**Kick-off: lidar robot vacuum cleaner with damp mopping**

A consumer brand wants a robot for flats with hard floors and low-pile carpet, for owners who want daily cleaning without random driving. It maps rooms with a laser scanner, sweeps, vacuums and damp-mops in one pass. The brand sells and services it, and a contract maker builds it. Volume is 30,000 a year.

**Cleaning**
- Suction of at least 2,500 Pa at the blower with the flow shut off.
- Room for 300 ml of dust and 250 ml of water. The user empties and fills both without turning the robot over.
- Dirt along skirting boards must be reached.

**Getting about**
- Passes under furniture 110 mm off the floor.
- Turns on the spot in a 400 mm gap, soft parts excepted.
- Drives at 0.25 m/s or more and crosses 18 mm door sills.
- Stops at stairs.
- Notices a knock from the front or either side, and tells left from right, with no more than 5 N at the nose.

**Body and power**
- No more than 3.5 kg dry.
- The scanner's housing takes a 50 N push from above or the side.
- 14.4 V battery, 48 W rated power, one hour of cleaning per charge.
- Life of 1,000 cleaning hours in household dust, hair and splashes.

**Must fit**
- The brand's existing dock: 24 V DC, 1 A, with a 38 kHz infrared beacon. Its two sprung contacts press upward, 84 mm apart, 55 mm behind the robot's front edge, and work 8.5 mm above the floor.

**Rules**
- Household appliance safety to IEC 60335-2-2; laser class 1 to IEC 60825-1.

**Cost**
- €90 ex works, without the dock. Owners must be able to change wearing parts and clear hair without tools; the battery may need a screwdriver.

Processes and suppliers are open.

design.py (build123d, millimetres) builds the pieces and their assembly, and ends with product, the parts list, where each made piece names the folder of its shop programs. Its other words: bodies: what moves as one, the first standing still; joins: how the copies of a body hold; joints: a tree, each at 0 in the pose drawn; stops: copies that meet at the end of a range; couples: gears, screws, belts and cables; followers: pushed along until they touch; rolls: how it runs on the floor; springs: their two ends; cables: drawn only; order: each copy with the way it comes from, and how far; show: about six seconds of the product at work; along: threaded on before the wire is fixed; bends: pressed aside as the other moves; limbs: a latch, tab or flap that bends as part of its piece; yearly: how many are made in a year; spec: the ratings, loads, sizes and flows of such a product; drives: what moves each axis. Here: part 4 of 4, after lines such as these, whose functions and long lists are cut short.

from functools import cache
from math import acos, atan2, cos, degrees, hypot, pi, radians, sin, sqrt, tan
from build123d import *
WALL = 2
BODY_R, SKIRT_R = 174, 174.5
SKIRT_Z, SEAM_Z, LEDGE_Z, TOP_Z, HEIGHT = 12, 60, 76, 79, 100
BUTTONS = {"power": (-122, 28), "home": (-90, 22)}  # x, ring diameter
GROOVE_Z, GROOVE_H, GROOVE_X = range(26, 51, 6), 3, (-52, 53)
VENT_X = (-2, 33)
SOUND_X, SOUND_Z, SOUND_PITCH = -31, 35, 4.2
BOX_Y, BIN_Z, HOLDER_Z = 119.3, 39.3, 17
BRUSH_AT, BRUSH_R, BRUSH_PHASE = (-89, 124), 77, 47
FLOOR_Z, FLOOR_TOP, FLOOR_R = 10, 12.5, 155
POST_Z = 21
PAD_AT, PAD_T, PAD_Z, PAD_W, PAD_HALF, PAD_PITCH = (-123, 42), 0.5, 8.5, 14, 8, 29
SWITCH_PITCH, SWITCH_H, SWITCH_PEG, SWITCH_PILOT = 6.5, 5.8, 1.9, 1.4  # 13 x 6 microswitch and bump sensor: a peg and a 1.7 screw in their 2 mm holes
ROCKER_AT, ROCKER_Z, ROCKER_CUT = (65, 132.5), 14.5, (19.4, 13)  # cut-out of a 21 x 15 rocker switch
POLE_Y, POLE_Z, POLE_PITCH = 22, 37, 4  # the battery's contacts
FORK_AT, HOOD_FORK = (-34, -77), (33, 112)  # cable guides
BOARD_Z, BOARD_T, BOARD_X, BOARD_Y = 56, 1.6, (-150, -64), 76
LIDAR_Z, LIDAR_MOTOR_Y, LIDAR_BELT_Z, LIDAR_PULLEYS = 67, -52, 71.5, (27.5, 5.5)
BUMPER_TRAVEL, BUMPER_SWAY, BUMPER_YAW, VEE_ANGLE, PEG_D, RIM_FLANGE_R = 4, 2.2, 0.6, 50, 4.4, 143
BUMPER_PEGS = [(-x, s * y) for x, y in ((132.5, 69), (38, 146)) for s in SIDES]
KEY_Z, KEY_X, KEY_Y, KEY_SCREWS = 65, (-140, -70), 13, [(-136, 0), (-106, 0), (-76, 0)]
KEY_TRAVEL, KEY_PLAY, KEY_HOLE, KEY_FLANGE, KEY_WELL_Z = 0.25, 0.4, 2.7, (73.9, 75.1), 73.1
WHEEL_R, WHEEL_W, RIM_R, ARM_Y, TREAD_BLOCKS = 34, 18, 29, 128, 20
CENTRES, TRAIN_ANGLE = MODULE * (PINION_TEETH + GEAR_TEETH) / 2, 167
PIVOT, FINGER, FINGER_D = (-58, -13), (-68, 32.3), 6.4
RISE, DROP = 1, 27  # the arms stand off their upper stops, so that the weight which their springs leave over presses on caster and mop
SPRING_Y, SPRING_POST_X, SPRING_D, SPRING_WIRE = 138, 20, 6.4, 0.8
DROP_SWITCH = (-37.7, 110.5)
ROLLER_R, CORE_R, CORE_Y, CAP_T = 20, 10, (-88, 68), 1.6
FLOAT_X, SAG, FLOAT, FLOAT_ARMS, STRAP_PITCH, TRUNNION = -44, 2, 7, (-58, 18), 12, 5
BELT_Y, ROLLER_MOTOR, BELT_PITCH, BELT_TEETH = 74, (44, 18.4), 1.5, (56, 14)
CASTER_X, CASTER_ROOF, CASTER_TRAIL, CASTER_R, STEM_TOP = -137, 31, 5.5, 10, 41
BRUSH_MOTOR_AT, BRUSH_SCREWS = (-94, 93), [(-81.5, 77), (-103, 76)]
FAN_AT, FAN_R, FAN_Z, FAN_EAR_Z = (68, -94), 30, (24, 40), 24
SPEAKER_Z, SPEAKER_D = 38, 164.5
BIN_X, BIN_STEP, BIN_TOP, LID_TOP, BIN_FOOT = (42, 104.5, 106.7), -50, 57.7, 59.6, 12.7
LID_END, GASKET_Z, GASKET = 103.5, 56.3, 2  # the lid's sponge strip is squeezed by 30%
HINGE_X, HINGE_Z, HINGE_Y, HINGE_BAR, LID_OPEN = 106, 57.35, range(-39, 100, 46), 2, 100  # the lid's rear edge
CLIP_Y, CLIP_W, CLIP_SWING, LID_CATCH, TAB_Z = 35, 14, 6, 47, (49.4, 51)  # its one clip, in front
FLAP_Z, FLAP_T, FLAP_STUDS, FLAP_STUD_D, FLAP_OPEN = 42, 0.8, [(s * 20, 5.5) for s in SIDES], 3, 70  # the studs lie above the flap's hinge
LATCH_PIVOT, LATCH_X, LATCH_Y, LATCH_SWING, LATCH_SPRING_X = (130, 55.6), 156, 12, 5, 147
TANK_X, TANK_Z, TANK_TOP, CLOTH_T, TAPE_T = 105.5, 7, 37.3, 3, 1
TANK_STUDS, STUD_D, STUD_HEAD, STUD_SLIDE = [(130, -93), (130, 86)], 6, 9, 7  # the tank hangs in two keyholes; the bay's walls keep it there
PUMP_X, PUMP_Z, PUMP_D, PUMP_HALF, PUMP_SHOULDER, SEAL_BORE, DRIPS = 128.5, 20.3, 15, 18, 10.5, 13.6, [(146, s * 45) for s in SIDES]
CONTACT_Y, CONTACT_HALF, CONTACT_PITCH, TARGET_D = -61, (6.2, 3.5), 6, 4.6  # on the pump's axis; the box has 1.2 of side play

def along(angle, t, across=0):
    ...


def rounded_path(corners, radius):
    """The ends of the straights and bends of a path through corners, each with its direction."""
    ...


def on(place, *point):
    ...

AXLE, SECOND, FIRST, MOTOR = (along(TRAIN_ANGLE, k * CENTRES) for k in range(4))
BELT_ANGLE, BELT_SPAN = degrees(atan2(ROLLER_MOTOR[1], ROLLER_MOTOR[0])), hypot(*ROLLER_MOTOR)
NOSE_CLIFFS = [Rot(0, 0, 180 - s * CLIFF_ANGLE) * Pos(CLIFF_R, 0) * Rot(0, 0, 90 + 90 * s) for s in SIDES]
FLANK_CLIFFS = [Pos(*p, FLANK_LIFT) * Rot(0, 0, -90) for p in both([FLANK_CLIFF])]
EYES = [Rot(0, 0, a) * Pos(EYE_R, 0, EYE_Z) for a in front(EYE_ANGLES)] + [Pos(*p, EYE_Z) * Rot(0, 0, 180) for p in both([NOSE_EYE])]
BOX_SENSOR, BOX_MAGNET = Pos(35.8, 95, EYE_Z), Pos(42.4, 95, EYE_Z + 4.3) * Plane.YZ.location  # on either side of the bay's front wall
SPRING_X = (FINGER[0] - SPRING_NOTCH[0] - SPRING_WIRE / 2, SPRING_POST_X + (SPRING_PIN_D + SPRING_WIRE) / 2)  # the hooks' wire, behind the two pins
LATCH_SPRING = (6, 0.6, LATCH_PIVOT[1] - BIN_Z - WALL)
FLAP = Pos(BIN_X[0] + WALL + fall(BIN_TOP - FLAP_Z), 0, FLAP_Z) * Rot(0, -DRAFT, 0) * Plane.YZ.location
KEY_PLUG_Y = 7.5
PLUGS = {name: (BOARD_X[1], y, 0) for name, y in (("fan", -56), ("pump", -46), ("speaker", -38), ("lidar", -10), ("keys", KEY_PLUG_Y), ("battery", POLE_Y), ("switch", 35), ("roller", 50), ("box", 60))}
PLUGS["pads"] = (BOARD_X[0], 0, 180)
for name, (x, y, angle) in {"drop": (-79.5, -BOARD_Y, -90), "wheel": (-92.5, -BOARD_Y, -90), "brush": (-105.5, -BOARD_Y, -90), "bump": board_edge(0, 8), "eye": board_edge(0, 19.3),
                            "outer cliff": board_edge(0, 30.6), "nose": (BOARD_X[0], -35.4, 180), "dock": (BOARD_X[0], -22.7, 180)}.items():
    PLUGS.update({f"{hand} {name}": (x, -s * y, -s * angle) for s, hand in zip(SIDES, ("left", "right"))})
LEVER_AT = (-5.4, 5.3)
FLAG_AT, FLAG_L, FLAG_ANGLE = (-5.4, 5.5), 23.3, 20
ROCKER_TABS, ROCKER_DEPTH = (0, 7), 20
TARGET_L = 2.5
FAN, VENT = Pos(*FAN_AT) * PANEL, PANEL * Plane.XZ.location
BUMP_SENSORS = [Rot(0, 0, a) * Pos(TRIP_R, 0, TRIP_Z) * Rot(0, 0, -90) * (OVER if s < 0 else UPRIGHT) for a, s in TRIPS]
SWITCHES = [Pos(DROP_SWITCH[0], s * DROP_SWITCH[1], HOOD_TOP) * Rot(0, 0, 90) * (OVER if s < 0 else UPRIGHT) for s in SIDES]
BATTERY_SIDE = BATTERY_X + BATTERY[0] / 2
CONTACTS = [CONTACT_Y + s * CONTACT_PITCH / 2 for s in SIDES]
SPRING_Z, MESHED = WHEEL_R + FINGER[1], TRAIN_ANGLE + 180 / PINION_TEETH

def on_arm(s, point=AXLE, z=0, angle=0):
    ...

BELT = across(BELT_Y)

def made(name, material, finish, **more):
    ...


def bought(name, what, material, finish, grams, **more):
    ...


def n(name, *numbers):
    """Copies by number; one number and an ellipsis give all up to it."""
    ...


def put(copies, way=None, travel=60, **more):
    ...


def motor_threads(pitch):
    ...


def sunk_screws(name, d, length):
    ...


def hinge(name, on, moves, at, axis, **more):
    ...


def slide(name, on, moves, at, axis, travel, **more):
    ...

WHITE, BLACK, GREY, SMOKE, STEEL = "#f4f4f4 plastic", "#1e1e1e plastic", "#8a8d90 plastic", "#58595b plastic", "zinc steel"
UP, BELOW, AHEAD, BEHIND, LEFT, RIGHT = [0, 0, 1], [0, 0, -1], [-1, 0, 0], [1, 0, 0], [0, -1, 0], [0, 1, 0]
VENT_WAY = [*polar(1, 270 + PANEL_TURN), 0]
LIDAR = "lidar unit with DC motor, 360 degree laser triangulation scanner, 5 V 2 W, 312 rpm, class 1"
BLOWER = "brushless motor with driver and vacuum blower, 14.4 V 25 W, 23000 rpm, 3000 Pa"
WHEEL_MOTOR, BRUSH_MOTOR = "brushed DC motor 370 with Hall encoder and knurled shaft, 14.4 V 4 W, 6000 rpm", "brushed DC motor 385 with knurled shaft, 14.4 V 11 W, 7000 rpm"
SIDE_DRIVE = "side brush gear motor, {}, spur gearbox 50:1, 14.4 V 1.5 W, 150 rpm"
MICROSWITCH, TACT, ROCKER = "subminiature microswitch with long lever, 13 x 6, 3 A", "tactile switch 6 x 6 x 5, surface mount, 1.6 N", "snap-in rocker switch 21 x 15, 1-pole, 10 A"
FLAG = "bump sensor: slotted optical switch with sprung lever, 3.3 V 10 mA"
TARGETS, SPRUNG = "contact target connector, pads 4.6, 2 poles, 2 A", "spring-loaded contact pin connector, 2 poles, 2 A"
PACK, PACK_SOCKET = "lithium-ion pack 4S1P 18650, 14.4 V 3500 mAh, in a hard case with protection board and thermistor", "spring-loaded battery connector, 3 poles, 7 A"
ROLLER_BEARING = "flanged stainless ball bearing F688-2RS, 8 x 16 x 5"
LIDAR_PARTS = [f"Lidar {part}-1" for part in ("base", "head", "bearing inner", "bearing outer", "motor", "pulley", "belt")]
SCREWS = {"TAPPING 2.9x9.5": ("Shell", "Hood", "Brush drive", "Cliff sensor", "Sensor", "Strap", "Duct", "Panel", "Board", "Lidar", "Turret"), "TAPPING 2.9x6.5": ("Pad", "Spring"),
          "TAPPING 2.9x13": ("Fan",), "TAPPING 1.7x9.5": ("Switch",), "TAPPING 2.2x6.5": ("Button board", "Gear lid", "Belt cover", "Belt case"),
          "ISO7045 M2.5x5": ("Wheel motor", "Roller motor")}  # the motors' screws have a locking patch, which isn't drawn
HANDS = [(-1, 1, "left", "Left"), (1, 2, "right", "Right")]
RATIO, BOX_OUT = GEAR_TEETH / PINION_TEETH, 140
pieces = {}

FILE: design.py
for entry in (
        *[made(name, "ABS", WHITE) for name in ("Upper shell", "Top plate", "Turret cover", "Power button", "Home button", "Bumper", "Bumper rim", "Vent panel", "Right panel")],
        *[made(name, "ABS", BLACK) for name in ("Chassis", "Battery hatch", "Left hood", "Right hood", "Roller housing", "Belt case", "Belt cover", "Throat")],
        *[made(name, "ABS", GREY) for name in ("Left gear case", "Right gear case", "Left gear lid", "Right gear lid", "Wheel hub", "Roller guard", "Roller core", "Drive cap", "Idle cap", "Inlet duct", "Filter frame", "Box latch", "Brush core")],
        *[made(name, "acetal (POM)", "white plastic") for name in ("First gear", "Output gear", "Roller pulley", "Motor pulley")],
        *[made(name, "PA6", "#e6dfc8 plastic") for name in ("Motor pinion", "Second gear", "Bearing block")],
        *[made(name, "PC", SMOKE) for name in ("Dust bin", "Bin cover", "Bin lid", "Hinge cap")], *[made(name, "ABS", "#b4b5b7 plastic") for name in ("Water tank", "Tank lid", "Pump cover")], made("Mop holder", "ABS", "#c2c3c5 plastic"),
        made("Bumper window", "PC", "#303032 plastic"), made("Bumper strip", "ABS", "#454547 plastic"), made("Light guide", "PC", "#d8dadc plastic"), made("Turret disc", "aluminium 5052-H32", "aluminium"),
        made("Bumper spring", "stainless spring steel 301", "stainless steel", flexible=True), made("Charging pad", "brass C260", "nickel"), made("Pivot strap", "galvanised steel DX51D", STEEL),
        made("Wheel axle", "cold-heading steel C10C", STEEL), made("Caster stem", "cold-heading steel C10C", STEEL), made("Wheel spring", "stainless steel 304", "stainless steel"), made("Latch spring", "stainless steel 304", "stainless steel"),
        made("Caster fork", "PA6", BLACK), made("Caster wheel", "acetal (POM)", BLACK), made("Tyre", "TPE", "black rubber"), made("Brush hub", "TPE", "black rubber"), made("Exhaust duct", "TPE", "black rubber"),
        made("Roller blade", "silicone", "grey rubber"), made("Guard lip", "rubber EPDM", "grey rubber"), made("Tank plug", "silicone", "grey rubber"), made("Inlet flap", "silicone", "grey rubber"),
        made("Bellows", "TPE", "black rubber"),
        *[made(name, "foam", "#202020 foam") for name in ("Fan gasket", "Mouth gasket", "Throat gasket", "Filter seal", "Muffler", "Sponge filter", "Battery pad")], made("Mesh filter", "fabric", "white fabric"), made("Mop cloth", "fabric", "#9fb4c8 fabric"),
        made("Main board", "FR4", "green"), made("Button board", "FR4", "green"),
        bought("Battery", PACK, "lithium-ion cells", "#2a5fd0 plastic", 210), bought("Battery terminal", PACK, "brass", "gold", 0.07),
        bought("Battery socket", PACK_SOCKET, "pbt", BLACK, 0.5), bought("Battery pin", PACK_SOCKET, "brass", "gold", 0.15),
        bought("Key switch", TACT, "pa6", BLACK, 0.25), bought("Key plunger", TACT, "pom", GREY, 0.03),
        bought("Microswitch", MICROSWITCH, "pbt", BLACK, 0.5), bought("Microswitch lever", MICROSWITCH, "stainless steel 301", "stainless steel", 0.1),
        bought("Bump sensor", FLAG, "pbt", BLACK, 0.9), bought("Bump sensor lever", FLAG, "pom", BLACK, 0.25),
        bought("Power switch", ROCKER, "pa66", BLACK, 2.8), bought("Power switch rocker", ROCKER, "pa66", BLACK, 0.9),
        bought("Cliff sensor", "infrared reflex cliff sensor module, 3.3 V 20 mA", "PC", SMOKE, 4), bought("Dock receiver", "infrared receiver module 38 kHz, 3.3 V 2 mA", "PC", BLACK, 2),
        bought("Obstacle sensor", "infrared reflex obstacle sensor module, 3.3 V 20 mA", "PC", BLACK, 2), bought("Wall sensor", "time-of-flight wall sensor module, 3.3 V 20 mA", "PC", BLACK, 2),
        bought("Box sensor", "Hall switch module, 3.3 V 5 mA", "pbt", BLACK, 2),
        bought("Speaker", "voice speaker 28 x 5, 8 ohm 0.5 W", "zinc steel", "black", 5.5),
        bought("Wheel motor", WHEEL_MOTOR, "steel", STEEL, 54, threads=motor_threads(17)), bought("Wheel motor rotor", WHEEL_MOTOR, "steel", "steel", 3),
        bought("Roller motor", BRUSH_MOTOR, "steel", STEEL, 75, threads=motor_threads(16)), bought("Roller motor rotor", BRUSH_MOTOR, "steel", "steel", 2),
        bought("Axle bush", "sintered bronze bush 5 x 9 x 5", "sintered bronze", "bronze", 1.45),
        bought("Roller belt", "timing belt 1.5GT, 4 wide, endless, 150 long, 100 teeth", "rubber", "black rubber", 0.7, flexible=True),
        bought("Bristle strip", "nylon bristle strip 156 x 13", "PA6", BLACK, 5, flexible=True), bought("Brush tuft", "nylon bristle tuft 55 long", "PA6", "#14141c plastic", 0.5, flexible=True),
        *[bought(f"{Hand} brush {part}", SIDE_DRIVE.format(hand), material, finish, grams) for _, _, hand, Hand in HANDS for part, material, finish, grams in (("drive", "ABS", GREY, 48), ("shaft", "pom", "white plastic", 2))],
        bought("Fan scroll", BLOWER, "PBT-GF30", BLACK, 32), bought("Fan motor", BLOWER, "steel", STEEL, 70), bought("Fan impeller", BLOWER, "PBT-GF30", GREY, 22), bought("Fan mount", BLOWER, "rubber", "black rubber", 0.3), bought("Fan sleeve", BLOWER, "steel", STEEL, 0.3),
        bought("Lidar base", LIDAR, "PC", BLACK, 70), bought("Lidar head", LIDAR, "PC", "#0c0c0c plastic", 65), bought("Lidar bearing inner", LIDAR, "steel", "steel", 3), bought("Lidar bearing outer", LIDAR, "steel", "steel", 5),
        bought("Lidar motor", LIDAR, "steel", STEEL, 22), bought("Lidar pulley", LIDAR, "pom", BLACK, 1), bought("Lidar belt", LIDAR, "rubber", "black rubber", 0.4, flexible=True),
        bought("HEPA filter", "pleated HEPA filter H11, 105 x 40 x 9.5, washable", "paper", "white", 10), bought("Pump", "micro diaphragm water pump with barbed ports, 5 V 0.6 W", "ABS", "white plastic", 18),
        bought("Pump seal", "O-ring 11 x 1.5, EPDM", "rubber EPDM", "black rubber", 0.08), bought("Strainer", "hose strainer 6 x 10, 100 mesh, barb 2.3", "PP", "white plastic", 0.15),
        bought("Suction hose", "silicone hose 2 x 3.1, 65 long", "silicone", "white rubber", 0.3, flexible=True),
        bought("Tank stud", "flange-head tapping screw 2.9 x 6.5, flange 9", "stainless steel 304", "stainless steel", 0.9, threads=[{"male": True, "d": 2.9, "pitch": -1.3, "from": [0, 0, 0], "to": [0, 0, -6.5]}]),
        bought("Tank contacts", TARGETS, "pbt", BLACK, 0.4), bought("Tank pin", TARGETS, "brass", "gold", 0.09), bought("Bay contacts", SPRUNG, "pbt", BLACK, 0.4), bought("Bay pin", SPRUNG, "brass", "gold", 0.15),
        bought("Short hose", "silicone hose 2 x 3.1, 45 long", "silicone", "white rubber", 0.3, flexible=True), bought("Long hose", "silicone hose 2 x 3.1, 125 long", "silicone", "white rubber", 0.6, flexible=True),
        bought("Mop tape", "hook-and-loop tape 16 x 60, self-adhesive", "fabric", "white fabric", 0.7), bought("Lid gasket", "EPDM sponge strip 2 x 2, self-adhesive, 460 long", "foam", "#202020 foam", 0.4),
        bought("Roller bearing inner", ROLLER_BEARING, "stainless steel 420", "stainless steel", 1.4), bought("Roller bearing outer", ROLLER_BEARING, "stainless steel 420", "stainless steel", 2.6),
        bought("Pivot pin", "grooved pin ISO 8742 4 x 65", "steel", STEEL, 6.4), *[bought(name, f"pin 3 x {length}, knurled at one end", "steel", STEEL, grams) for name, length, grams in (("Caster axle", 24, 1.3), ("Roller pin", 14, 0.8))],
        sunk_screws("Hatch screw", 2.9, 9.5), sunk_screws("Strip screw", 2.2, 6.5),
        bought("Caster clip", "castor grip ring for a 4 mm stem, spring wire 0.5", "stainless steel 301", "stainless steel", 0.02, flexible=True),
        {"Gear pin": {"bought": "ISO2338 2x18"}, "Magnet": {"bought": "MAGNET 8x2"}, "Sensor magnet": {"bought": "MAGNET 8x2"}},
        {f"{use} screw": {"bought": size} for size, uses in SCREWS.items() for use in uses}):
    pieces.update(entry)

bodies = {
    "frame": ["Chassis-1"],
    "bumper": ["Bumper-1", "Bumper rim-1", "Bumper window-1", "Bumper strip-1", *n("Strip screw", 6, ...)],
    "power button": ["Power button-1", "Key plunger-1"], "home button": ["Home button-1", "Key plunger-2"], "rocker": ["Power switch rocker-1"],
    "roller frame": ["Roller housing-1", "Roller guard-1", "Guard lip-1", "Belt case-1", "Belt cover-1", "Roller motor-1", "Roller belt-1", "Roller bearing outer-1", "Bearing block-1",
                     *n("Roller motor screw", 1, 2), *n("Belt cover screw", 1, 2), *n("Belt case screw", 1, 2)],
    "roller": ["Roller core-1", *n("Roller blade", 1, 2), *n("Bristle strip", 1, 2), "Drive cap-1", "Idle cap-1", "Roller pin-1", "Roller pulley-1", "Roller bearing inner-1"],
    "roller rotor": ["Roller motor rotor-1", "Motor pulley-1"],
    "caster fork": ["Caster fork-1", "Caster axle-1", "Caster stem-1", "Caster clip-1"], "caster wheel": ["Caster wheel-1"],
    "impeller": ["Fan impeller-1"], "lidar head": ["Lidar head-1", "Lidar bearing outer-1"], "lidar rotor": ["Lidar pulley-1"],
    "box": [f"{name}-1" for name in ("Dust bin", "Bin cover", "Sensor magnet", "Inlet flap", "Latch spring", "Filter frame", "Mesh filter", "Sponge filter", "HEPA filter", "Filter seal", "Water tank", "Tank lid", "Tank plug",
                                    "Pump", "Pump seal", "Pump cover", "Short hose", "Long hose", "Suction hose", "Strainer", "Tank contacts", "Mop holder", "Mop cloth")]
           + n("Hinge cap", 4, ...) + n("Tank stud", 1, 2) + n("Tank pin", 1, 2) + n("Mop tape", 3, ...) + n("Magnet", 8, ...),
    "bin lid": ["Bin lid-1", "Lid gasket-1"], "latch": ["Box latch-1"]}

joins = [
    ["Top plate-1", "Upper shell-1", "snap"], ["Turret disc-1", "Turret cover-1", "glue"], ["Bumper window-1", "Bumper-1", "glue"], ["Bumper rim-1", "Bumper-1", "weld"], ["Battery pad-1", "Chassis-1", "glue"], ["Power switch-1", "Chassis-1", "snap"],
    ["Key switch-1", "Button board-1", "solder"], ["Key switch-2", "Button board-1", "solder"], ["Speaker-1", "Vent panel-1", "glue"],
    ["Roller guard-1", "Roller housing-1", "snap"], ["Guard lip-1", "Roller guard-1", "glue"], ["Roller bearing outer-1", "Belt case-1", "press"], ["Roller bearing inner-1", "Roller pulley-1", "press"],
    ["Motor pulley-1", "Roller motor rotor-1", "press"], ["Drive cap-1", "Roller core-1", "glue"], ["Idle cap-1", "Roller core-1", "glue"], ["Roller pin-1", "Idle cap-1", "press"],
    ["Bellows-1", "Throat-1", "glue"], ["Throat-1", "Chassis-1", "glue"], ["Throat gasket-1", "Throat-1", "glue"], ["Caster stem-1", "Caster fork-1", "press"], ["Caster axle-1", "Caster fork-1", "press"], ["Caster clip-1", "Caster stem-1", "snap"],
    ["Fan gasket-1", "Fan scroll-1", "glue"], ["Mouth gasket-1", "Inlet duct-1", "glue"], ["Exhaust duct-1", "Fan scroll-1", "press"], ["Muffler-1", "Vent panel-1", "glue"], ["Bay contacts-1", "Chassis-1", "glue"], ["Battery socket-1", "Chassis-1", "glue"],
    ["Sensor magnet-1", "Dust bin-1", "glue"], ["Bin cover-1", "Dust bin-1", "weld"], *[[cap, "Bin cover-1", "weld"] for cap in n("Hinge cap", 4, ...)], ["Inlet flap-1", "Dust bin-1", "snap"],
    ["Mesh filter-1", "Filter frame-1", "glue"], ["HEPA filter-1", "Filter frame-1", "press"], ["Filter seal-1", "HEPA filter-1", "glue"], ["Lid gasket-1", "Bin lid-1", "glue"],
    ["Tank lid-1", "Water tank-1", "weld"], ["Tank plug-1", "Tank lid-1", "press"], ["Pump-1", "Water tank-1", "glue"], ["Pump cover-1", "Water tank-1", "glue"], ["Tank contacts-1", "Pump cover-1", "glue"],
    ["Suction hose-1", "Pump-1", "press"], ["Suction hose-1", "Strainer-1", "press"],
    *[[f"Magnet-{2 * j + k}", f"{host}-1", "glue"] for j, host in enumerate(("Dust bin", "Tank lid", "Water tank", "Mop holder")) for k in (1, 2)], *[[f"Magnet-{k}", f"Magnet-{k + 2}", "magnet"] for k in (1, 2, 5, 6)],
    *[[f"{length} hose-1", end, "press"] for length in ("Short", "Long") for end in ("Pump-1", "Water tank-1")], *[[tape, "Mop holder-1", "glue"] for tape in n("Mop tape", 3, ...)],
    *[["Mop cloth-1", tape, "sew"] for tape in n("Mop tape", 3, ...)]]  # the cloth clings to the tapes' hooks and peels off
joints = [
    {"name": "bumper", "type": "turn-slide", "on": "frame", "moves": "bumper", "at": [BUMPER_PEGS[0][0], 0, LEDGE_Z], "axis": BEHIND, "about": UP,
     "range": {"slide": [0, BUMPER_TRAVEL], "turn": [-BUMPER_YAW, BUMPER_YAW]}, "after": {"bumper.slide": 0.6 * BUMPER_TRAVEL}},  # it also shifts sideways by BUMPER_SWAY
    *[slide(f"{name} button", "frame", f"{name} button", (x, 0, TOP_Z), BELOW, KEY_TRAVEL, range=[-KEY_PLAY, KEY_TRAVEL], holds_by=[f"Key plunger-{k}", f"Key switch-{k}"])
      for k, (name, (x, _)) in enumerate(BUTTONS.items(), 1)],  # a button only lies on its plunger, and the switch's dome pushes both back
    hinge("power switch", "frame", "rocker", (*ROCKER_AT, ROCKER_Z - 1), RIGHT, range=[0, 20], holds_by=["Power switch rocker-1", "Power switch-1"]),
    hinge("roller float", "frame", "roller frame", (FLOAT_X, 0, ROLLER_R), LEFT, range=[-SAG, FLOAT], lifted=True, holds_by="load"),
    hinge("roller", "roller frame", "roller", (0, 0, ROLLER_R), LEFT),
    hinge("roller rotor", "roller frame", "roller rotor", (-ROLLER_MOTOR[0], BELT_Y, ROLLER_R + ROLLER_MOTOR[1]), LEFT),
    hinge("caster swivel", "frame", "caster fork", (CASTER_X, 0, CASTER_ROOF), UP),
    hinge("caster wheel", "caster fork", "caster wheel", (CASTER_X + CASTER_TRAIL, 0, CASTER_R), LEFT),
    hinge("fan", "frame", "impeller", (*FAN_AT, FAN_Z[0]), UP),
    hinge("lidar", "frame", "lidar head", (0, 0, LIDAR_BELT_Z), UP),
    hinge("lidar rotor", "frame", "lidar rotor", (0, LIDAR_MOTOR_Y, LIDAR_Z), UP),
    slide("box", "frame", "box", (BODY_R, 0, BIN_Z), BEHIND, BOX_OUT, comes_out=True, after={"latch": LATCH_SWING}, holds_by=["Box latch-1", "Upper shell-1"]),
    hinge("latch", "box", "latch", (LATCH_PIVOT[0], 0, LATCH_PIVOT[1]), RIGHT, range=[0, LATCH_SWING]),
    hinge("bin lid", "box", "bin lid", (HINGE_X, CLIP_Y, HINGE_Z), RIGHT, range=[0, LID_OPEN], after={"latch": LATCH_SWING, "box": BOX_OUT, "lid clip": CLIP_SWING}, holds_by=["Bin lid-1", "Dust bin-1"])]
limbs = [{"name": "lid clip", "of": "Bin lid-1", "box": [[BIN_X[0] - 10, CLIP_Y - CLIP_W / 2 - 0.1, LID_CATCH - 3], [BIN_X[0], CLIP_Y + CLIP_W / 2 + 0.1, GASKET_Z]],
          "at": [BIN_X[0] - 1.5, CLIP_Y, GASKET_Z], "axis": RIGHT, "range": [0, CLIP_SWING]},
         {"name": "inlet flap", "of": "Inlet flap-1", "box": [[-40, -30, -1], [40, 0, 2]], "at": list(on(FLAP, 0, 0, 0.25)), "axis": LEFT, "range": [0, FLAP_OPEN]}]
stops = [
    *[{"joint": "bumper.slide", "at": at, "between": ["Bumper rim-1", "Upper shell-1"]} for at in (0, BUMPER_TRAVEL)],
    *[{"joint": f"{name} button", "at": at, "between": pair} for k, name in enumerate(BUTTONS, 1)
      for at, pair in ((-KEY_PLAY, [f"{name.title()} button-1", "Light guide-1"]), (KEY_TRAVEL, [f"Key plunger-{k}", f"Key switch-{k}"]))],
    {"joint": "roller float", "at": -SAG, "between": ["Roller housing-1", "Chassis-1"]}, {"joint": "roller float", "at": FLOAT, "between": ["Roller housing-1", "Upper shell-1"]},
    {"joint": "box", "at": 0, "between": ["Dust bin-1", "Chassis-1"]}, {"joint": "latch", "at": 0, "between": ["Box latch-1", "Bin cover-1"]}, {"joint": "latch", "at": LATCH_SWING, "between": ["Box latch-1", "Dust bin-1"]},
    {"joint": "bin lid", "at": LID_OPEN, "between": ["Bin lid-1", "Bin cover-1"]}]
couples = [{"follows": "roller rotor", "drive": "roller", "between": ["Motor pulley-1", "Roller pulley-1"], "belt": "Roller belt-1"},
           {"follows": "lidar rotor", "drive": "lidar", "between": ["Lidar pulley-1", "Lidar head-1"], "belt": "Lidar belt-1"}]
drives = [{"joint": "roller", "by": ["Roller motor-1", "Roller motor rotor-1"], "rated": 0.05, "peak": 0.2, "speed": 8400},
          {"joint": "lidar", "by": ["Lidar motor-1", "Lidar pulley-1"], "rated": 0.003, "peak": 0.012, "speed": 1872},
          {"joint": "fan", "by": ["Fan motor-1", "Fan impeller-1"], "rated": 0.008, "peak": 0.015, "speed": 138000}]
springs = [{"copy": "Latch spring-1", "from": ["box", [LATCH_SPRING_X, 0, BIN_Z + WALL]], "to": ["latch", [LATCH_SPRING_X, 0, BIN_Z + WALL + LATCH_SPRING[2]]]}]
bends = [["Bumper spring-1", "Bumper-1"], ["Bellows-1", "Roller housing-1"]]  # the bellows is fast at both ends: its cuff is glued on behind the nozzle's bead and floats with it
followers = []
for s, k, hand, Hand in HANDS:
    for name, lever, other, place, at, swing in ((f"{hand} bump", f"Bump sensor lever-{k}", "Bumper-1", BUMP_SENSORS[k - 1], FLAG_AT, 14),
                                                 (f"{hand} drop", f"Microswitch lever-{k}", f"{Hand} gear case-1", SWITCHES[k - 1], LEVER_AT, 10.5)):
        bodies[f"{name} lever"] = [lever]
        joints.append(hinge(f"{name} switch", "frame", f"{name} lever", on(place, *at, SWITCH_H / 2), list(-Plane(place).z_dir), range=[0, swing]))
        followers.append({"joint": f"{name} switch", "between": [lever, other], "toward": -1})
arm_groups, brush_groups = [], []
for s, k, hand, Hand in HANDS:
    case, lid, hood, out, back = f"{Hand} gear case-1", f"{Hand} gear lid-1", f"{Hand} hood-1", [0, s, 0], [0, -s, 0]
    pair, three = (2 * k - 1, 2 * k), (3 * k - 2, 3 * k - 1, 3 * k)
    motor, rotor, pinion, first, second, output, axle, hub, tyre, pivot = (f"{name}-{k}" for name in (
        "Wheel motor", "Wheel motor rotor", "Motor pinion", "First gear", "Second gear", "Output gear", "Wheel axle", "Wheel hub", "Tyre", "Pivot pin"))
    at = lambda p: (p[0], s * ARM_Y, WHEEL_R + p[1])
    bodies.update({f"{hand} arm": [case, lid, motor, pivot, *n("Gear pin", *pair), *n("Axle bush", *pair), *n("Wheel motor screw", *pair), *n("Gear lid screw", *three)],
                   f"{hand} wheel": [hub, tyre, axle, output], f"{hand} second gear": [second], f"{hand} first gear": [first], f"{hand} rotor": [rotor, pinion],
                   f"{hand} brush": [f"{Hand} brush shaft-1", f"Brush core-{k}", f"Brush hub-{k}", *n("Brush tuft", *three)]})
    joins += [*[[c, case, "press"] for c in (pivot, *n("Gear pin", *pair), f"Axle bush-{pair[0]}")], [f"Axle bush-{pair[1]}", lid, "press"], [pinion, rotor, "press"], [output, axle, "press"], [hub, axle, "press"],
              [tyre, hub, "overmould"], [f"Brush core-{k}", f"{Hand} brush shaft-1", "snap"], *[[f"Brush hub-{k}", c, "overmould"] for c in (f"Brush core-{k}", *n("Brush tuft", *three))]]
    joints += [hinge(f"{hand} arm", "frame", f"{hand} arm", at(PIVOT), RIGHT, range=[-RISE, DROP], lifted=True),
               *[hinge(f"{hand} {name}", f"{hand} arm", f"{hand} {name}", at(p), LEFT) for name, p in (("wheel", AXLE), ("second gear", SECOND), ("first gear", FIRST), ("rotor", MOTOR))],
               hinge(f"{hand} brush", "frame", f"{hand} brush", (BRUSH_AT[0], s * BRUSH_AT[1], FLOOR_Z), [0, 0, s])]
    stops += [{"joint": f"{hand} arm", "at": angle, "between": [case, hood]} for angle in (-RISE, DROP)]
    couples += [{"follows": f"{hand} {a}", "drive": f"{hand} {b}", "ratio": -RATIO, "between": between}
                for a, b, between in (("second gear", "wheel", [second, output]), ("first gear", "second gear", [first, second]), ("rotor", "first gear", [pinion, first]))]
    drives += [{"joint": f"{hand} wheel", "by": [motor, rotor], "rated": 0.25, "peak": 0.65, "speed": 504},
               {"joint": f"{hand} brush", "by": [f"{Hand} brush drive-1", f"{Hand} brush shaft-1"], "rated": 0.03, "peak": 0.1, "speed": 900}]
    springs += [{"copy": f"Wheel spring-{k}", "from": [f"{hand} arm", [SPRING_X[0], s * SPRING_Y, SPRING_Z]], "to": ["frame", [SPRING_X[1], s * SPRING_Y, SPRING_Z]]}]
    arm_groups += [{"group": f"{hand} lid", "steps": [put([lid]), put([f"Axle bush-{pair[1]}"], back, 20)]},
                   {"group": f"{hand} wheel", "steps": [put([hub]), put([tyre], in_place="poured")]},
                   {"group": f"{hand} arm", "steps": [
                       put([case]), put([f"Axle bush-{pair[0]}"], out, 30), put(n("Gear pin", *pair), out, 30), put([motor, rotor], back, 50), put(n("Wheel motor screw", *pair), out, 30), put([pinion], out, 30),
                       put([axle], out, 50), put([first], out, 30), put([second], out, 30), put([output], out, 30), put(f"@{hand} lid", out, 30), put(n("Gear lid screw", *three), out, 20),
                       put(f"@{hand} wheel", back, 50), put([pivot], back, 80)]}]
    brush_groups += [{"group": f"{hand} brush", "steps": [put([f"Brush core-{k}", *n("Brush tuft", *three)]), put([f"Brush hub-{k}"], in_place="poured")]}]

order = [
    *arm_groups, *brush_groups,
    {"group": "caster", "steps": [put("Caster fork"), put("Caster stem", BELOW, 45), put("Caster clip", UP, 8), put("Caster wheel", BELOW, 30), put("Caster axle", LEFT, 40)]},
    {"group": "belt drive", "steps": [put("Belt case"), put(["Roller bearing inner-1", "Roller bearing outer-1"], LEFT, 20), put(["Roller motor-1", "Roller motor rotor-1"], LEFT, 30), put(n("Roller motor screw", 1, 2), RIGHT, 20),
                                      put("Motor pulley", RIGHT, 20), put("Roller pulley", RIGHT, 25), put("Roller belt", RIGHT, 20), put("Belt cover", RIGHT, 20), put(n("Belt cover screw", 1, 2), RIGHT, 20)]},
    {"group": "roller", "steps": [put("Roller core"), put(n("Roller blade", 1, 2), LEFT, 170), put(n("Bristle strip", 1, 2), LEFT, 170), put("Drive cap", RIGHT, 20), put("Idle cap", LEFT, 20), put("Roller pin", LEFT, 20), put("Bearing block", LEFT, 20)]},
    {"group": "guard", "steps": [put("Roller guard"), put("Guard lip", BELOW, 10)]},
    {"group": "roller unit", "steps": [put("Roller housing"), put("@belt drive", RIGHT, 60), put(n("Belt case screw", 1, 2), UP, 20), put("@roller", path=[[0, -5.5, 0], [0, 0, -50]]), put("Bellows", BEHIND, 20), put("Throat", BEHIND, 10), put("Throat gasket", BEHIND, 10)]},
    {"group": "fan", "steps": [put(["Fan scroll-1", "Fan motor-1", "Fan impeller-1", *n("Fan mount", 3, ...), *n("Fan sleeve", 3, ...)]), put("Fan gasket", UP, 10), put("Exhaust duct", VENT_WAY, 20)]},
    {"group": "duct", "steps": [put("Inlet duct"), put("Mouth gasket", BEHIND, 10)]},
    {"group": "vent", "steps": [put("Vent panel"), put(["Speaker-1", "Muffler-1"], [-v for v in VENT_WAY], 30)]},
    {"group": "keys", "steps": [put("Button board"), put(["Key switch-1", "Key plunger-1"], UP, 10), put(["Key switch-2", "Key plunger-2"], UP, 10)]},
    {"group": "shell", "steps": [put("Upper shell"), put("@keys", BELOW, 40), put(n("Button board screw", 3, ...), BELOW, 40)]},
    {"group": "bumper", "steps": [put("Bumper"), put("Bumper rim", UP, 20), put("Bumper window", AHEAD, 80)]},
    {"group": "filter", "steps": [put("Filter frame"), put("Mesh filter", AHEAD, 10), put("Sponge filter", BEHIND, 25), put("HEPA filter", BEHIND, 25), put("Filter seal", BEHIND, 10)]},
    {"group": "bin lid", "steps": [put("Bin lid"), put("Lid gasket", BELOW, 20)]},
    {"group": "mop", "steps": [put("Mop holder"), put(n("Magnet", 7, 8), UP, 10), put(n("Mop tape", 3, ...), BELOW, 10), put("Mop cloth", BELOW, 10)]},
    {"group": "pump", "steps": [put("Pump"), put("Pump seal", BEHIND, 15)]},
    {"group": "contacts", "steps": [put("Pump cover"), put(["Tank contacts-1", *n("Tank pin", 1, 2)], AHEAD, 10)]},
    {"group": "suction", "steps": [put("Suction hose"), put("Strainer", RIGHT, 10)]},
    {"group": "tank", "steps": [put("Water tank"), put("@pump", AHEAD, 50), put("@contacts", AHEAD, 10), put("Long hose", UP, 30), put("@suction", UP, 30), put("Short hose", UP, 30), put("Tank lid", UP, 20),
                                put("Tank plug", UP, 15), put(n("Tank stud", 1, 2), UP, 15), put(n("Magnet", 3, 4), UP, 10), put(n("Magnet", 5, 6), BELOW, 10), put("@mop", BELOW, 20)]},
    {"group": "box", "steps": [put("Dust bin"), put("Sensor magnet", AHEAD, 10), put("Inlet flap", path=[[6, 0, 0], [0, 0, 45]]), put("Latch spring", UP, 30), put("Box latch", UP, 30), put("Bin cover", UP, 20), put("@filter", UP, 55), put("@bin lid", UP, 25),
                               put(n("Hinge cap", 4, ...), UP, 10), put(n("Magnet", 1, 2), BELOW, 10), put("@tank", path=[[0, STUD_SLIDE, 0], [0, 0, -40]])]},
    put("Chassis"), put("@caster", BELOW, 50), put(n("Charging pad", 1, 2), UP), put(n("Pad screw", 4, ...), UP),
    put(n("Cliff sensor", 4, ...), UP), put(n("Cliff sensor screw", 4, ...), UP), put([*n("Dock receiver", 1, 2), *n("Obstacle sensor", 3, ...), "Wall sensor-1", "Box sensor-1"], UP), put(n("Sensor screw", 7, ...), UP),
    *[put([f"Bump sensor-{k}", f"Bump sensor lever-{k}"], UP) for k in (1, 2)], put(n("Switch screw", 1, 2), UP), put("Bumper spring", UP), put(n("Spring screw", 1, 2), UP), put(["Power switch-1", "Power switch rocker-1"], BELOW, 30), put(["Bay contacts-1", *n("Bay pin", 1, 2)], UP),
    put(["Battery socket-1", *n("Battery pin", 3, ...)], UP),
    put("@left arm", UP, 80), put("@right arm", UP, 80), put(["Left hood-1", "Right hood-1"], UP), put(n("Hood screw", 6, ...), UP),
    *[put([f"Microswitch-{k}", f"Microswitch lever-{k}"], UP, 20) for k in (1, 2)], put(n("Switch screw", 3, 4), UP, 20), put(n("Wheel spring", 1, 2), UP, 20),
    put("@roller unit", UP, 80), put(n("Pivot strap", 1, 2), UP), put(n("Strap screw", 4, ...), UP),
    *[put([f"{Hand} brush drive-1", f"{Hand} brush shaft-1"], UP, 80) for *_, Hand in HANDS], put(n("Brush drive screw", 4, ...), UP),
    put("@fan", UP), put(n("Fan screw", 3, ...), UP), put("@duct", UP), put(n("Duct screw", 1, 2), UP),
    put("@vent", VENT_WAY), put("Right panel", UP), put(n("Panel screw", 4, ...), UP), put("Main board", UP), put(n("Board screw", 6, ...), UP),
    put("@box", BEHIND, 150),  # the box really slides in last, when the shell's rim pushes its latch down
    put("@shell", UP), put(n("Shell screw", 5, ...), BELOW), put(LIDAR_PARTS, UP), put(n("Lidar screw", 4, ...), UP), put("Turret cover", UP), put(n("Turret screw", 4, ...), UP), put("Turret disc", UP, 10),
    put(["Power button-1", "Home button-1"], UP, 20), put("Light guide", UP, 20), put("@bumper", path=[[0, 0, 2.1], [-190, 0, 0]]), put("Top plate", UP),
    put("Bumper strip", BELOW, 30), put(n("Strip screw", 6, ...), BELOW, 20), put("Battery pad", BELOW), put(["Battery-1", *n("Battery terminal", 3, ...)], BELOW), put("Battery hatch", BELOW, 20), put(n("Hatch screw", 1, 2), BELOW, 20),
    put("@guard", BELOW, 40), put("@left brush", BELOW, 20), put("@right brush", BELOW, 20)]


def wires(d, colours, *corners, ends=None, moving=("frame", 0)):
    """Wires side by side through the corners, to the terminals in ends. The last so many points ride on the moving body."""
    colours, (body, count) = colours.split(), moving
    points = rounded_path(corners, d * (3 + len(colours) / 2))
    sides = [points[0][1].cross(Vector(UP)).normalized()]
    for (_, a), (_, b) in zip(points, points[1:]):
        sides.append(sides[-1] - (a + b) * (sides[-1].dot(b) / (1 + a.dot(b))))
    laid = []
    for k, colour in enumerate(colours):
        path = [p + side * d * (k - (len(colours) - 1) / 2) for (p, _), side in zip(points, sides)]
        if ends:
            path[-1] = min(map(Vector, ends), key=lambda end: (end - path[-1]).length)
        laid.append({"d": d, "finish": f"{colour} plastic", "through": [[body if j >= len(path) - count else "frame", [round(v, 2) for v in p], [round(v, 3) for v in way]] for j, (p, (_, way)) in enumerate(zip(path, points))]})
    return laid


def from_plug(name, out, aside=0, z=2.4, depth=4):
    """The first two corners of wires that leave a socket of the main board."""
    x, y, angle = PLUGS[name]
    return [Vector(x, y, BOARD_Z + BOARD_T + z) + Vector(along(angle, t, aside)) for t in (-depth, out)]


def onto(point, z):
    """The last two corners of a cable that comes down from the height z."""
    x, y, end = point
    return [(x, y, z), (x, y, end)]


# Rails, all on the main board:
#   battery 14.4 V, 6.3 A fuse, then the power switch, which cuts every drive; charged from the pads' 24 V 1 A by an LT3652HV, which holds 1 A and 16.8 V by itself
#   from the battery or the pads, each through a diode: 5 V 2 A (AP63205), and 3.3 V 2 A (AP63203) for the Linux module that maps and has the Wi-Fi; 3.3 V 0.8 A from 5 V (AMS1117) for controller and sensors
# Loads and inputs, each with the socket of its name:
#   wheel motors, 14.4 V: a DRV8870 bridge each, which limits them to 0.67 A; their Hall encoders, 5 V, share the five-pin socket
#   roller motor, 14.4 V, 3 A stall, and side brush motors, 0.4 A stall: a low-side MOSFET with diode and shunt each
#   fan, 14.4 V 1.8 A: driver of its own, with speed command and speed signal
#   lidar, 5 V 0.3 A, to a serial input; its motor and the pump, 5 V 0.12 A: a low-side MOSFET each; the pump's current crosses a 0.35 A resettable fuse and the bay's contacts
#   cliff and obstacle sensors, 3.3 V: analogue inputs; the inner cliff sensor and the forward obstacle sensor of a side share its "nose" socket
#   wall sensor: I2C; dock receivers and bump sensors, 3.3 V, drop switches and buttons: digital inputs
#   box sensor, 3.3 V: digital input; its signal also gates the roller motor's MOSFET and the fan's speed command
#   speaker: PAM8302 amplifier, 5 V
POLES, PAIR, SIGNAL = ((-1, "red"), (1, "black")), "red black", "red black yellow"
battery_lead = lambda x, y: [(x, POLE_Y + y, POLE_Z), (BATTERY_SIDE + 6, POLE_Y + y, POLE_Z)]
cables = [
    *wires(1, "white", *from_plug("battery", 8, 0, 4.4, 11), *battery_lead(-56, 0)),
    *wires(0.8, "red black white blue green", *from_plug("keys", 16, 0, 1.5), (-48, KEY_PLUG_Y, KEY_Z + 3.1), (KEY_X[1] - 4, KEY_PLUG_Y, KEY_Z + 3.1)),
    *wires(1, SIGNAL + " red black", *from_plug("lidar", 6), (-50, -10, 67), (-40, 0, 61.5), (-32, 0, 61.5)),
    *wires(1, SIGNAL, *from_plug("box", 8), (-46, 72, 61), *onto(on(BOX_SENSOR, -1.5, 0, 8.5), 61)),
    *wires(1.2, "red black blue yellow", *from_plug("fan", 16), (-47, -77, 60), (40, -78, 62), on(FAN, 0, 40, 62), on(FAN, 0, 40, 17.7), on(FAN, 0, 18, 17.7)),
    *wires(0.8, PAIR, *from_plug("speaker", 22, 0, 1.5), (-42, -82, 64), (HOOD_FORK[0], -83, 66), (HOOD_FORK[0], -142, 66), *onto(on(VENT, SOUND_X, SPEAKER_Z + 9, SPEAKER_D - 3.8), 64)),
    *wires(1, PAIR, *from_plug("pump", 19, -1), (-44, -75, 55), (40, -75, 55), (45, -57, 55), (45, -56, 33), (54, -54.35, 33), (68, -54.35, PUMP_Z), (84, -54.35, PUMP_Z), (89, CONTACT_Y, PUMP_Z), (TANK_X - 7, CONTACT_Y, PUMP_Z),
           ends=[(TANK_X - 7, y, PUMP_Z) for y in CONTACTS])]
for k, (s, colour) in enumerate(POLES):
    tail = on(BELT * Pos(*ROLLER_MOTOR) * Rot(0, 0, BELT_ANGLE + 90), s * 9.2, 0, -42.8)
    cables += [
        *wires(1.8, colour, *from_plug("battery", 9, -s * 4, 4.4, 11), *battery_lead(-55, -s * 4)),
        *wires(1.8, colour, *from_plug("switch", 12 + 2 * s, -s * 2, 4.4, 11), (-46 + 2 * s, 62, 66 + s), (HOOD_FORK[0], 84, 66 + s), (HOOD_FORK[0], ROCKER_AT[1], 66 + s), *onto((ROCKER_AT[0] + ROCKER_TABS[k], ROCKER_AT[1], ROCKER_Z + ROCKER_DEPTH), 66 + s)),
        *wires(1.4, colour, *from_plug("roller", 19 + 2 * s, s * 1.25, 3, 7), (-45 + 2 * s, 18, 58), (tail.X, 18, tail.Z), tail, moving=("roller frame", 3)),
        *wires(1.3, colour, *from_plug("pads", 7.5, s), (-157.5, -s * 15, 51), *onto((PAD_AT[0] - 5, -s * 28, POST_Z + PAD_T), 43)),
        *wires(1, colour, (s * 3, LIDAR_MOTOR_Y + 14.5, LIDAR_Z - 8), (s * 3, -27.8, LIDAR_Z - 8)),  # the lidar comes with its motor wired to its base
        *wires(1, colour, (TANK_X + TARGET_L, CONTACTS[k], PUMP_Z), (PUMP_X - PUMP_HALF, CONTACTS[k], PUMP_Z), moving=("box", 2))]
for s, k, hand, Hand in HANDS:
    side = lambda *corners: [(x, s * y, z) for x, y, z in corners]
    cliff = lambda places: on(places[k - 1], 0, 0, FLOOR_TOP + 17)
    eye = lambda number: on(EYES[number], -1.5, 0, 8.5)
    cables += [
        *wires(1, "red black blue white yellow", *from_plug(f"{hand} wheel", 14), *side((-92.5, 111, 65.5), (-78, 111, 65.5), (-68, 94, 66)), *onto(on(on_arm(s, MOTOR, 0, TRAIN_ANGLE + 90), -11, 0, -34.2), 66), moving=(f"{hand} arm", 3)),
        *wires(1, SIGNAL, *from_plug(f"{hand} outer cliff", 8), *side((-112, 113, 65), (-72, 145, 65)), *onto(cliff(FLANK_CLIFFS), 65)),
        *wires(1, SIGNAL, *from_plug(f"{hand} nose", 7, s * 2.25), *side((-157, 36, 47)), *onto(cliff(NOSE_CLIFFS), 42)),
        *wires(1, SIGNAL, *from_plug(f"{hand} nose", 7, -s * 2.25), *side((-154, 48, 52)), *onto(eye(3 + k), 44)),
        *wires(1, SIGNAL, *from_plug(f"{hand} bump", 8), *side((-146, 64, 52)), *[on(BUMP_SENSORS[k - 1], x, -0.5, SWITCH_H / 2) for x in (-17, -9.5)]),
        *wires(1, SIGNAL + " green" * (s > 0), *from_plug(f"{hand} eye", 8), *onto(eye(2 * k - 1), 54)),
        *wires(1, SIGNAL, *from_plug(f"{hand} dock", 9), eye(2 * k - 2))]
    for u, colour in POLES:
        drop = DROP_SWITCH[1] + (u - 1) * 2.54
        cables += [
            *wires(1, colour, *from_plug(f"{hand} drop", 8 - u / 2, s * u * 0.75), *side((-29.4 + u / 2, 84.5 - u / 2, 65.5), (-29.4 + u / 2, drop - 5, 65.5), (DROP_SWITCH[0] + 4.8, drop, 65.5))),
            *wires(1.1, colour, *from_plug(f"{hand} brush", 9, -s * u), *onto((BRUSH_MOTOR_AT[0] + u * 8.2, s * BRUSH_MOTOR_AT[1], 53), 59))]

product = {
    "name": "Lidar robot vacuum cleaner",
    "yearly": 30000,
    "pieces": pieces, "bodies": bodies, "joins": joins, "joints": joints, "limbs": limbs, "stops": stops, "couples": couples, "followers": followers, "drives": drives, "springs": springs, "bends": bends, "cables": cables, "order": order,
    "rolls": {"along": AHEAD, "wheels": [["left wheel", "Tyre-1"], ["right wheel", "Tyre-2"], ["caster wheel", "Caster wheel-1"]]},
    "show": [{"move": {"power button": KEY_TRAVEL}, "seconds": 0.3}, {"move": {"power button": 0, "lidar": 360}, "light": True, "seconds": 0.6},
             {"move": {"roll": 400, "lidar": 1800, "left brush": 1080, "right brush": 1080, "roller": 2160, "fan": 3600}, "seconds": 2.2, "steady": True},
             {"move": {"bumper.slide": BUMPER_TRAVEL}, "seconds": 0.3}, {"move": {"bumper.slide": 0, "roll": 250, "lidar": 2520, "left brush": 1440, "right brush": 1440, "roller": 2880, "fan": 5400}, "seconds": 1},
             {"move": {"latch": LATCH_SWING}, "seconds": 0.2}, {"move": {"box": BOX_OUT}, "seconds": 0.7}, {"move": {"lid clip": CLIP_SWING}, "seconds": 0.1}, {"move": {"bin lid": LID_OPEN}, "seconds": 0.5},
             {"move": {"bin lid": 0}, "seconds": 0.4}, {"move": {"lid clip": 0}, "seconds": 0.1}, {"move": {"box": 0}, "seconds": 0.6}, {"move": {"latch": 0}, "seconds": 0.2}],
    "spec": {"size": [350, 350, HEIGHT], "grams": 3100, "volts": 14.4, "watts": 48, "run_hours": 1,
             "flows": [{"of": "air", "in": [14, 0, 5], "out": list(on(VENT, sum(VENT_X) / 2, GROOVE_Z[2], 172.6)), "open": {"inlet flap": FLAP_OPEN}, "bore": 2.5},
                       {"of": "water", "in": [150, 0, 12], "out": [*DRIPS[1], TANK_Z + 1], "bore": 1.2}]}}
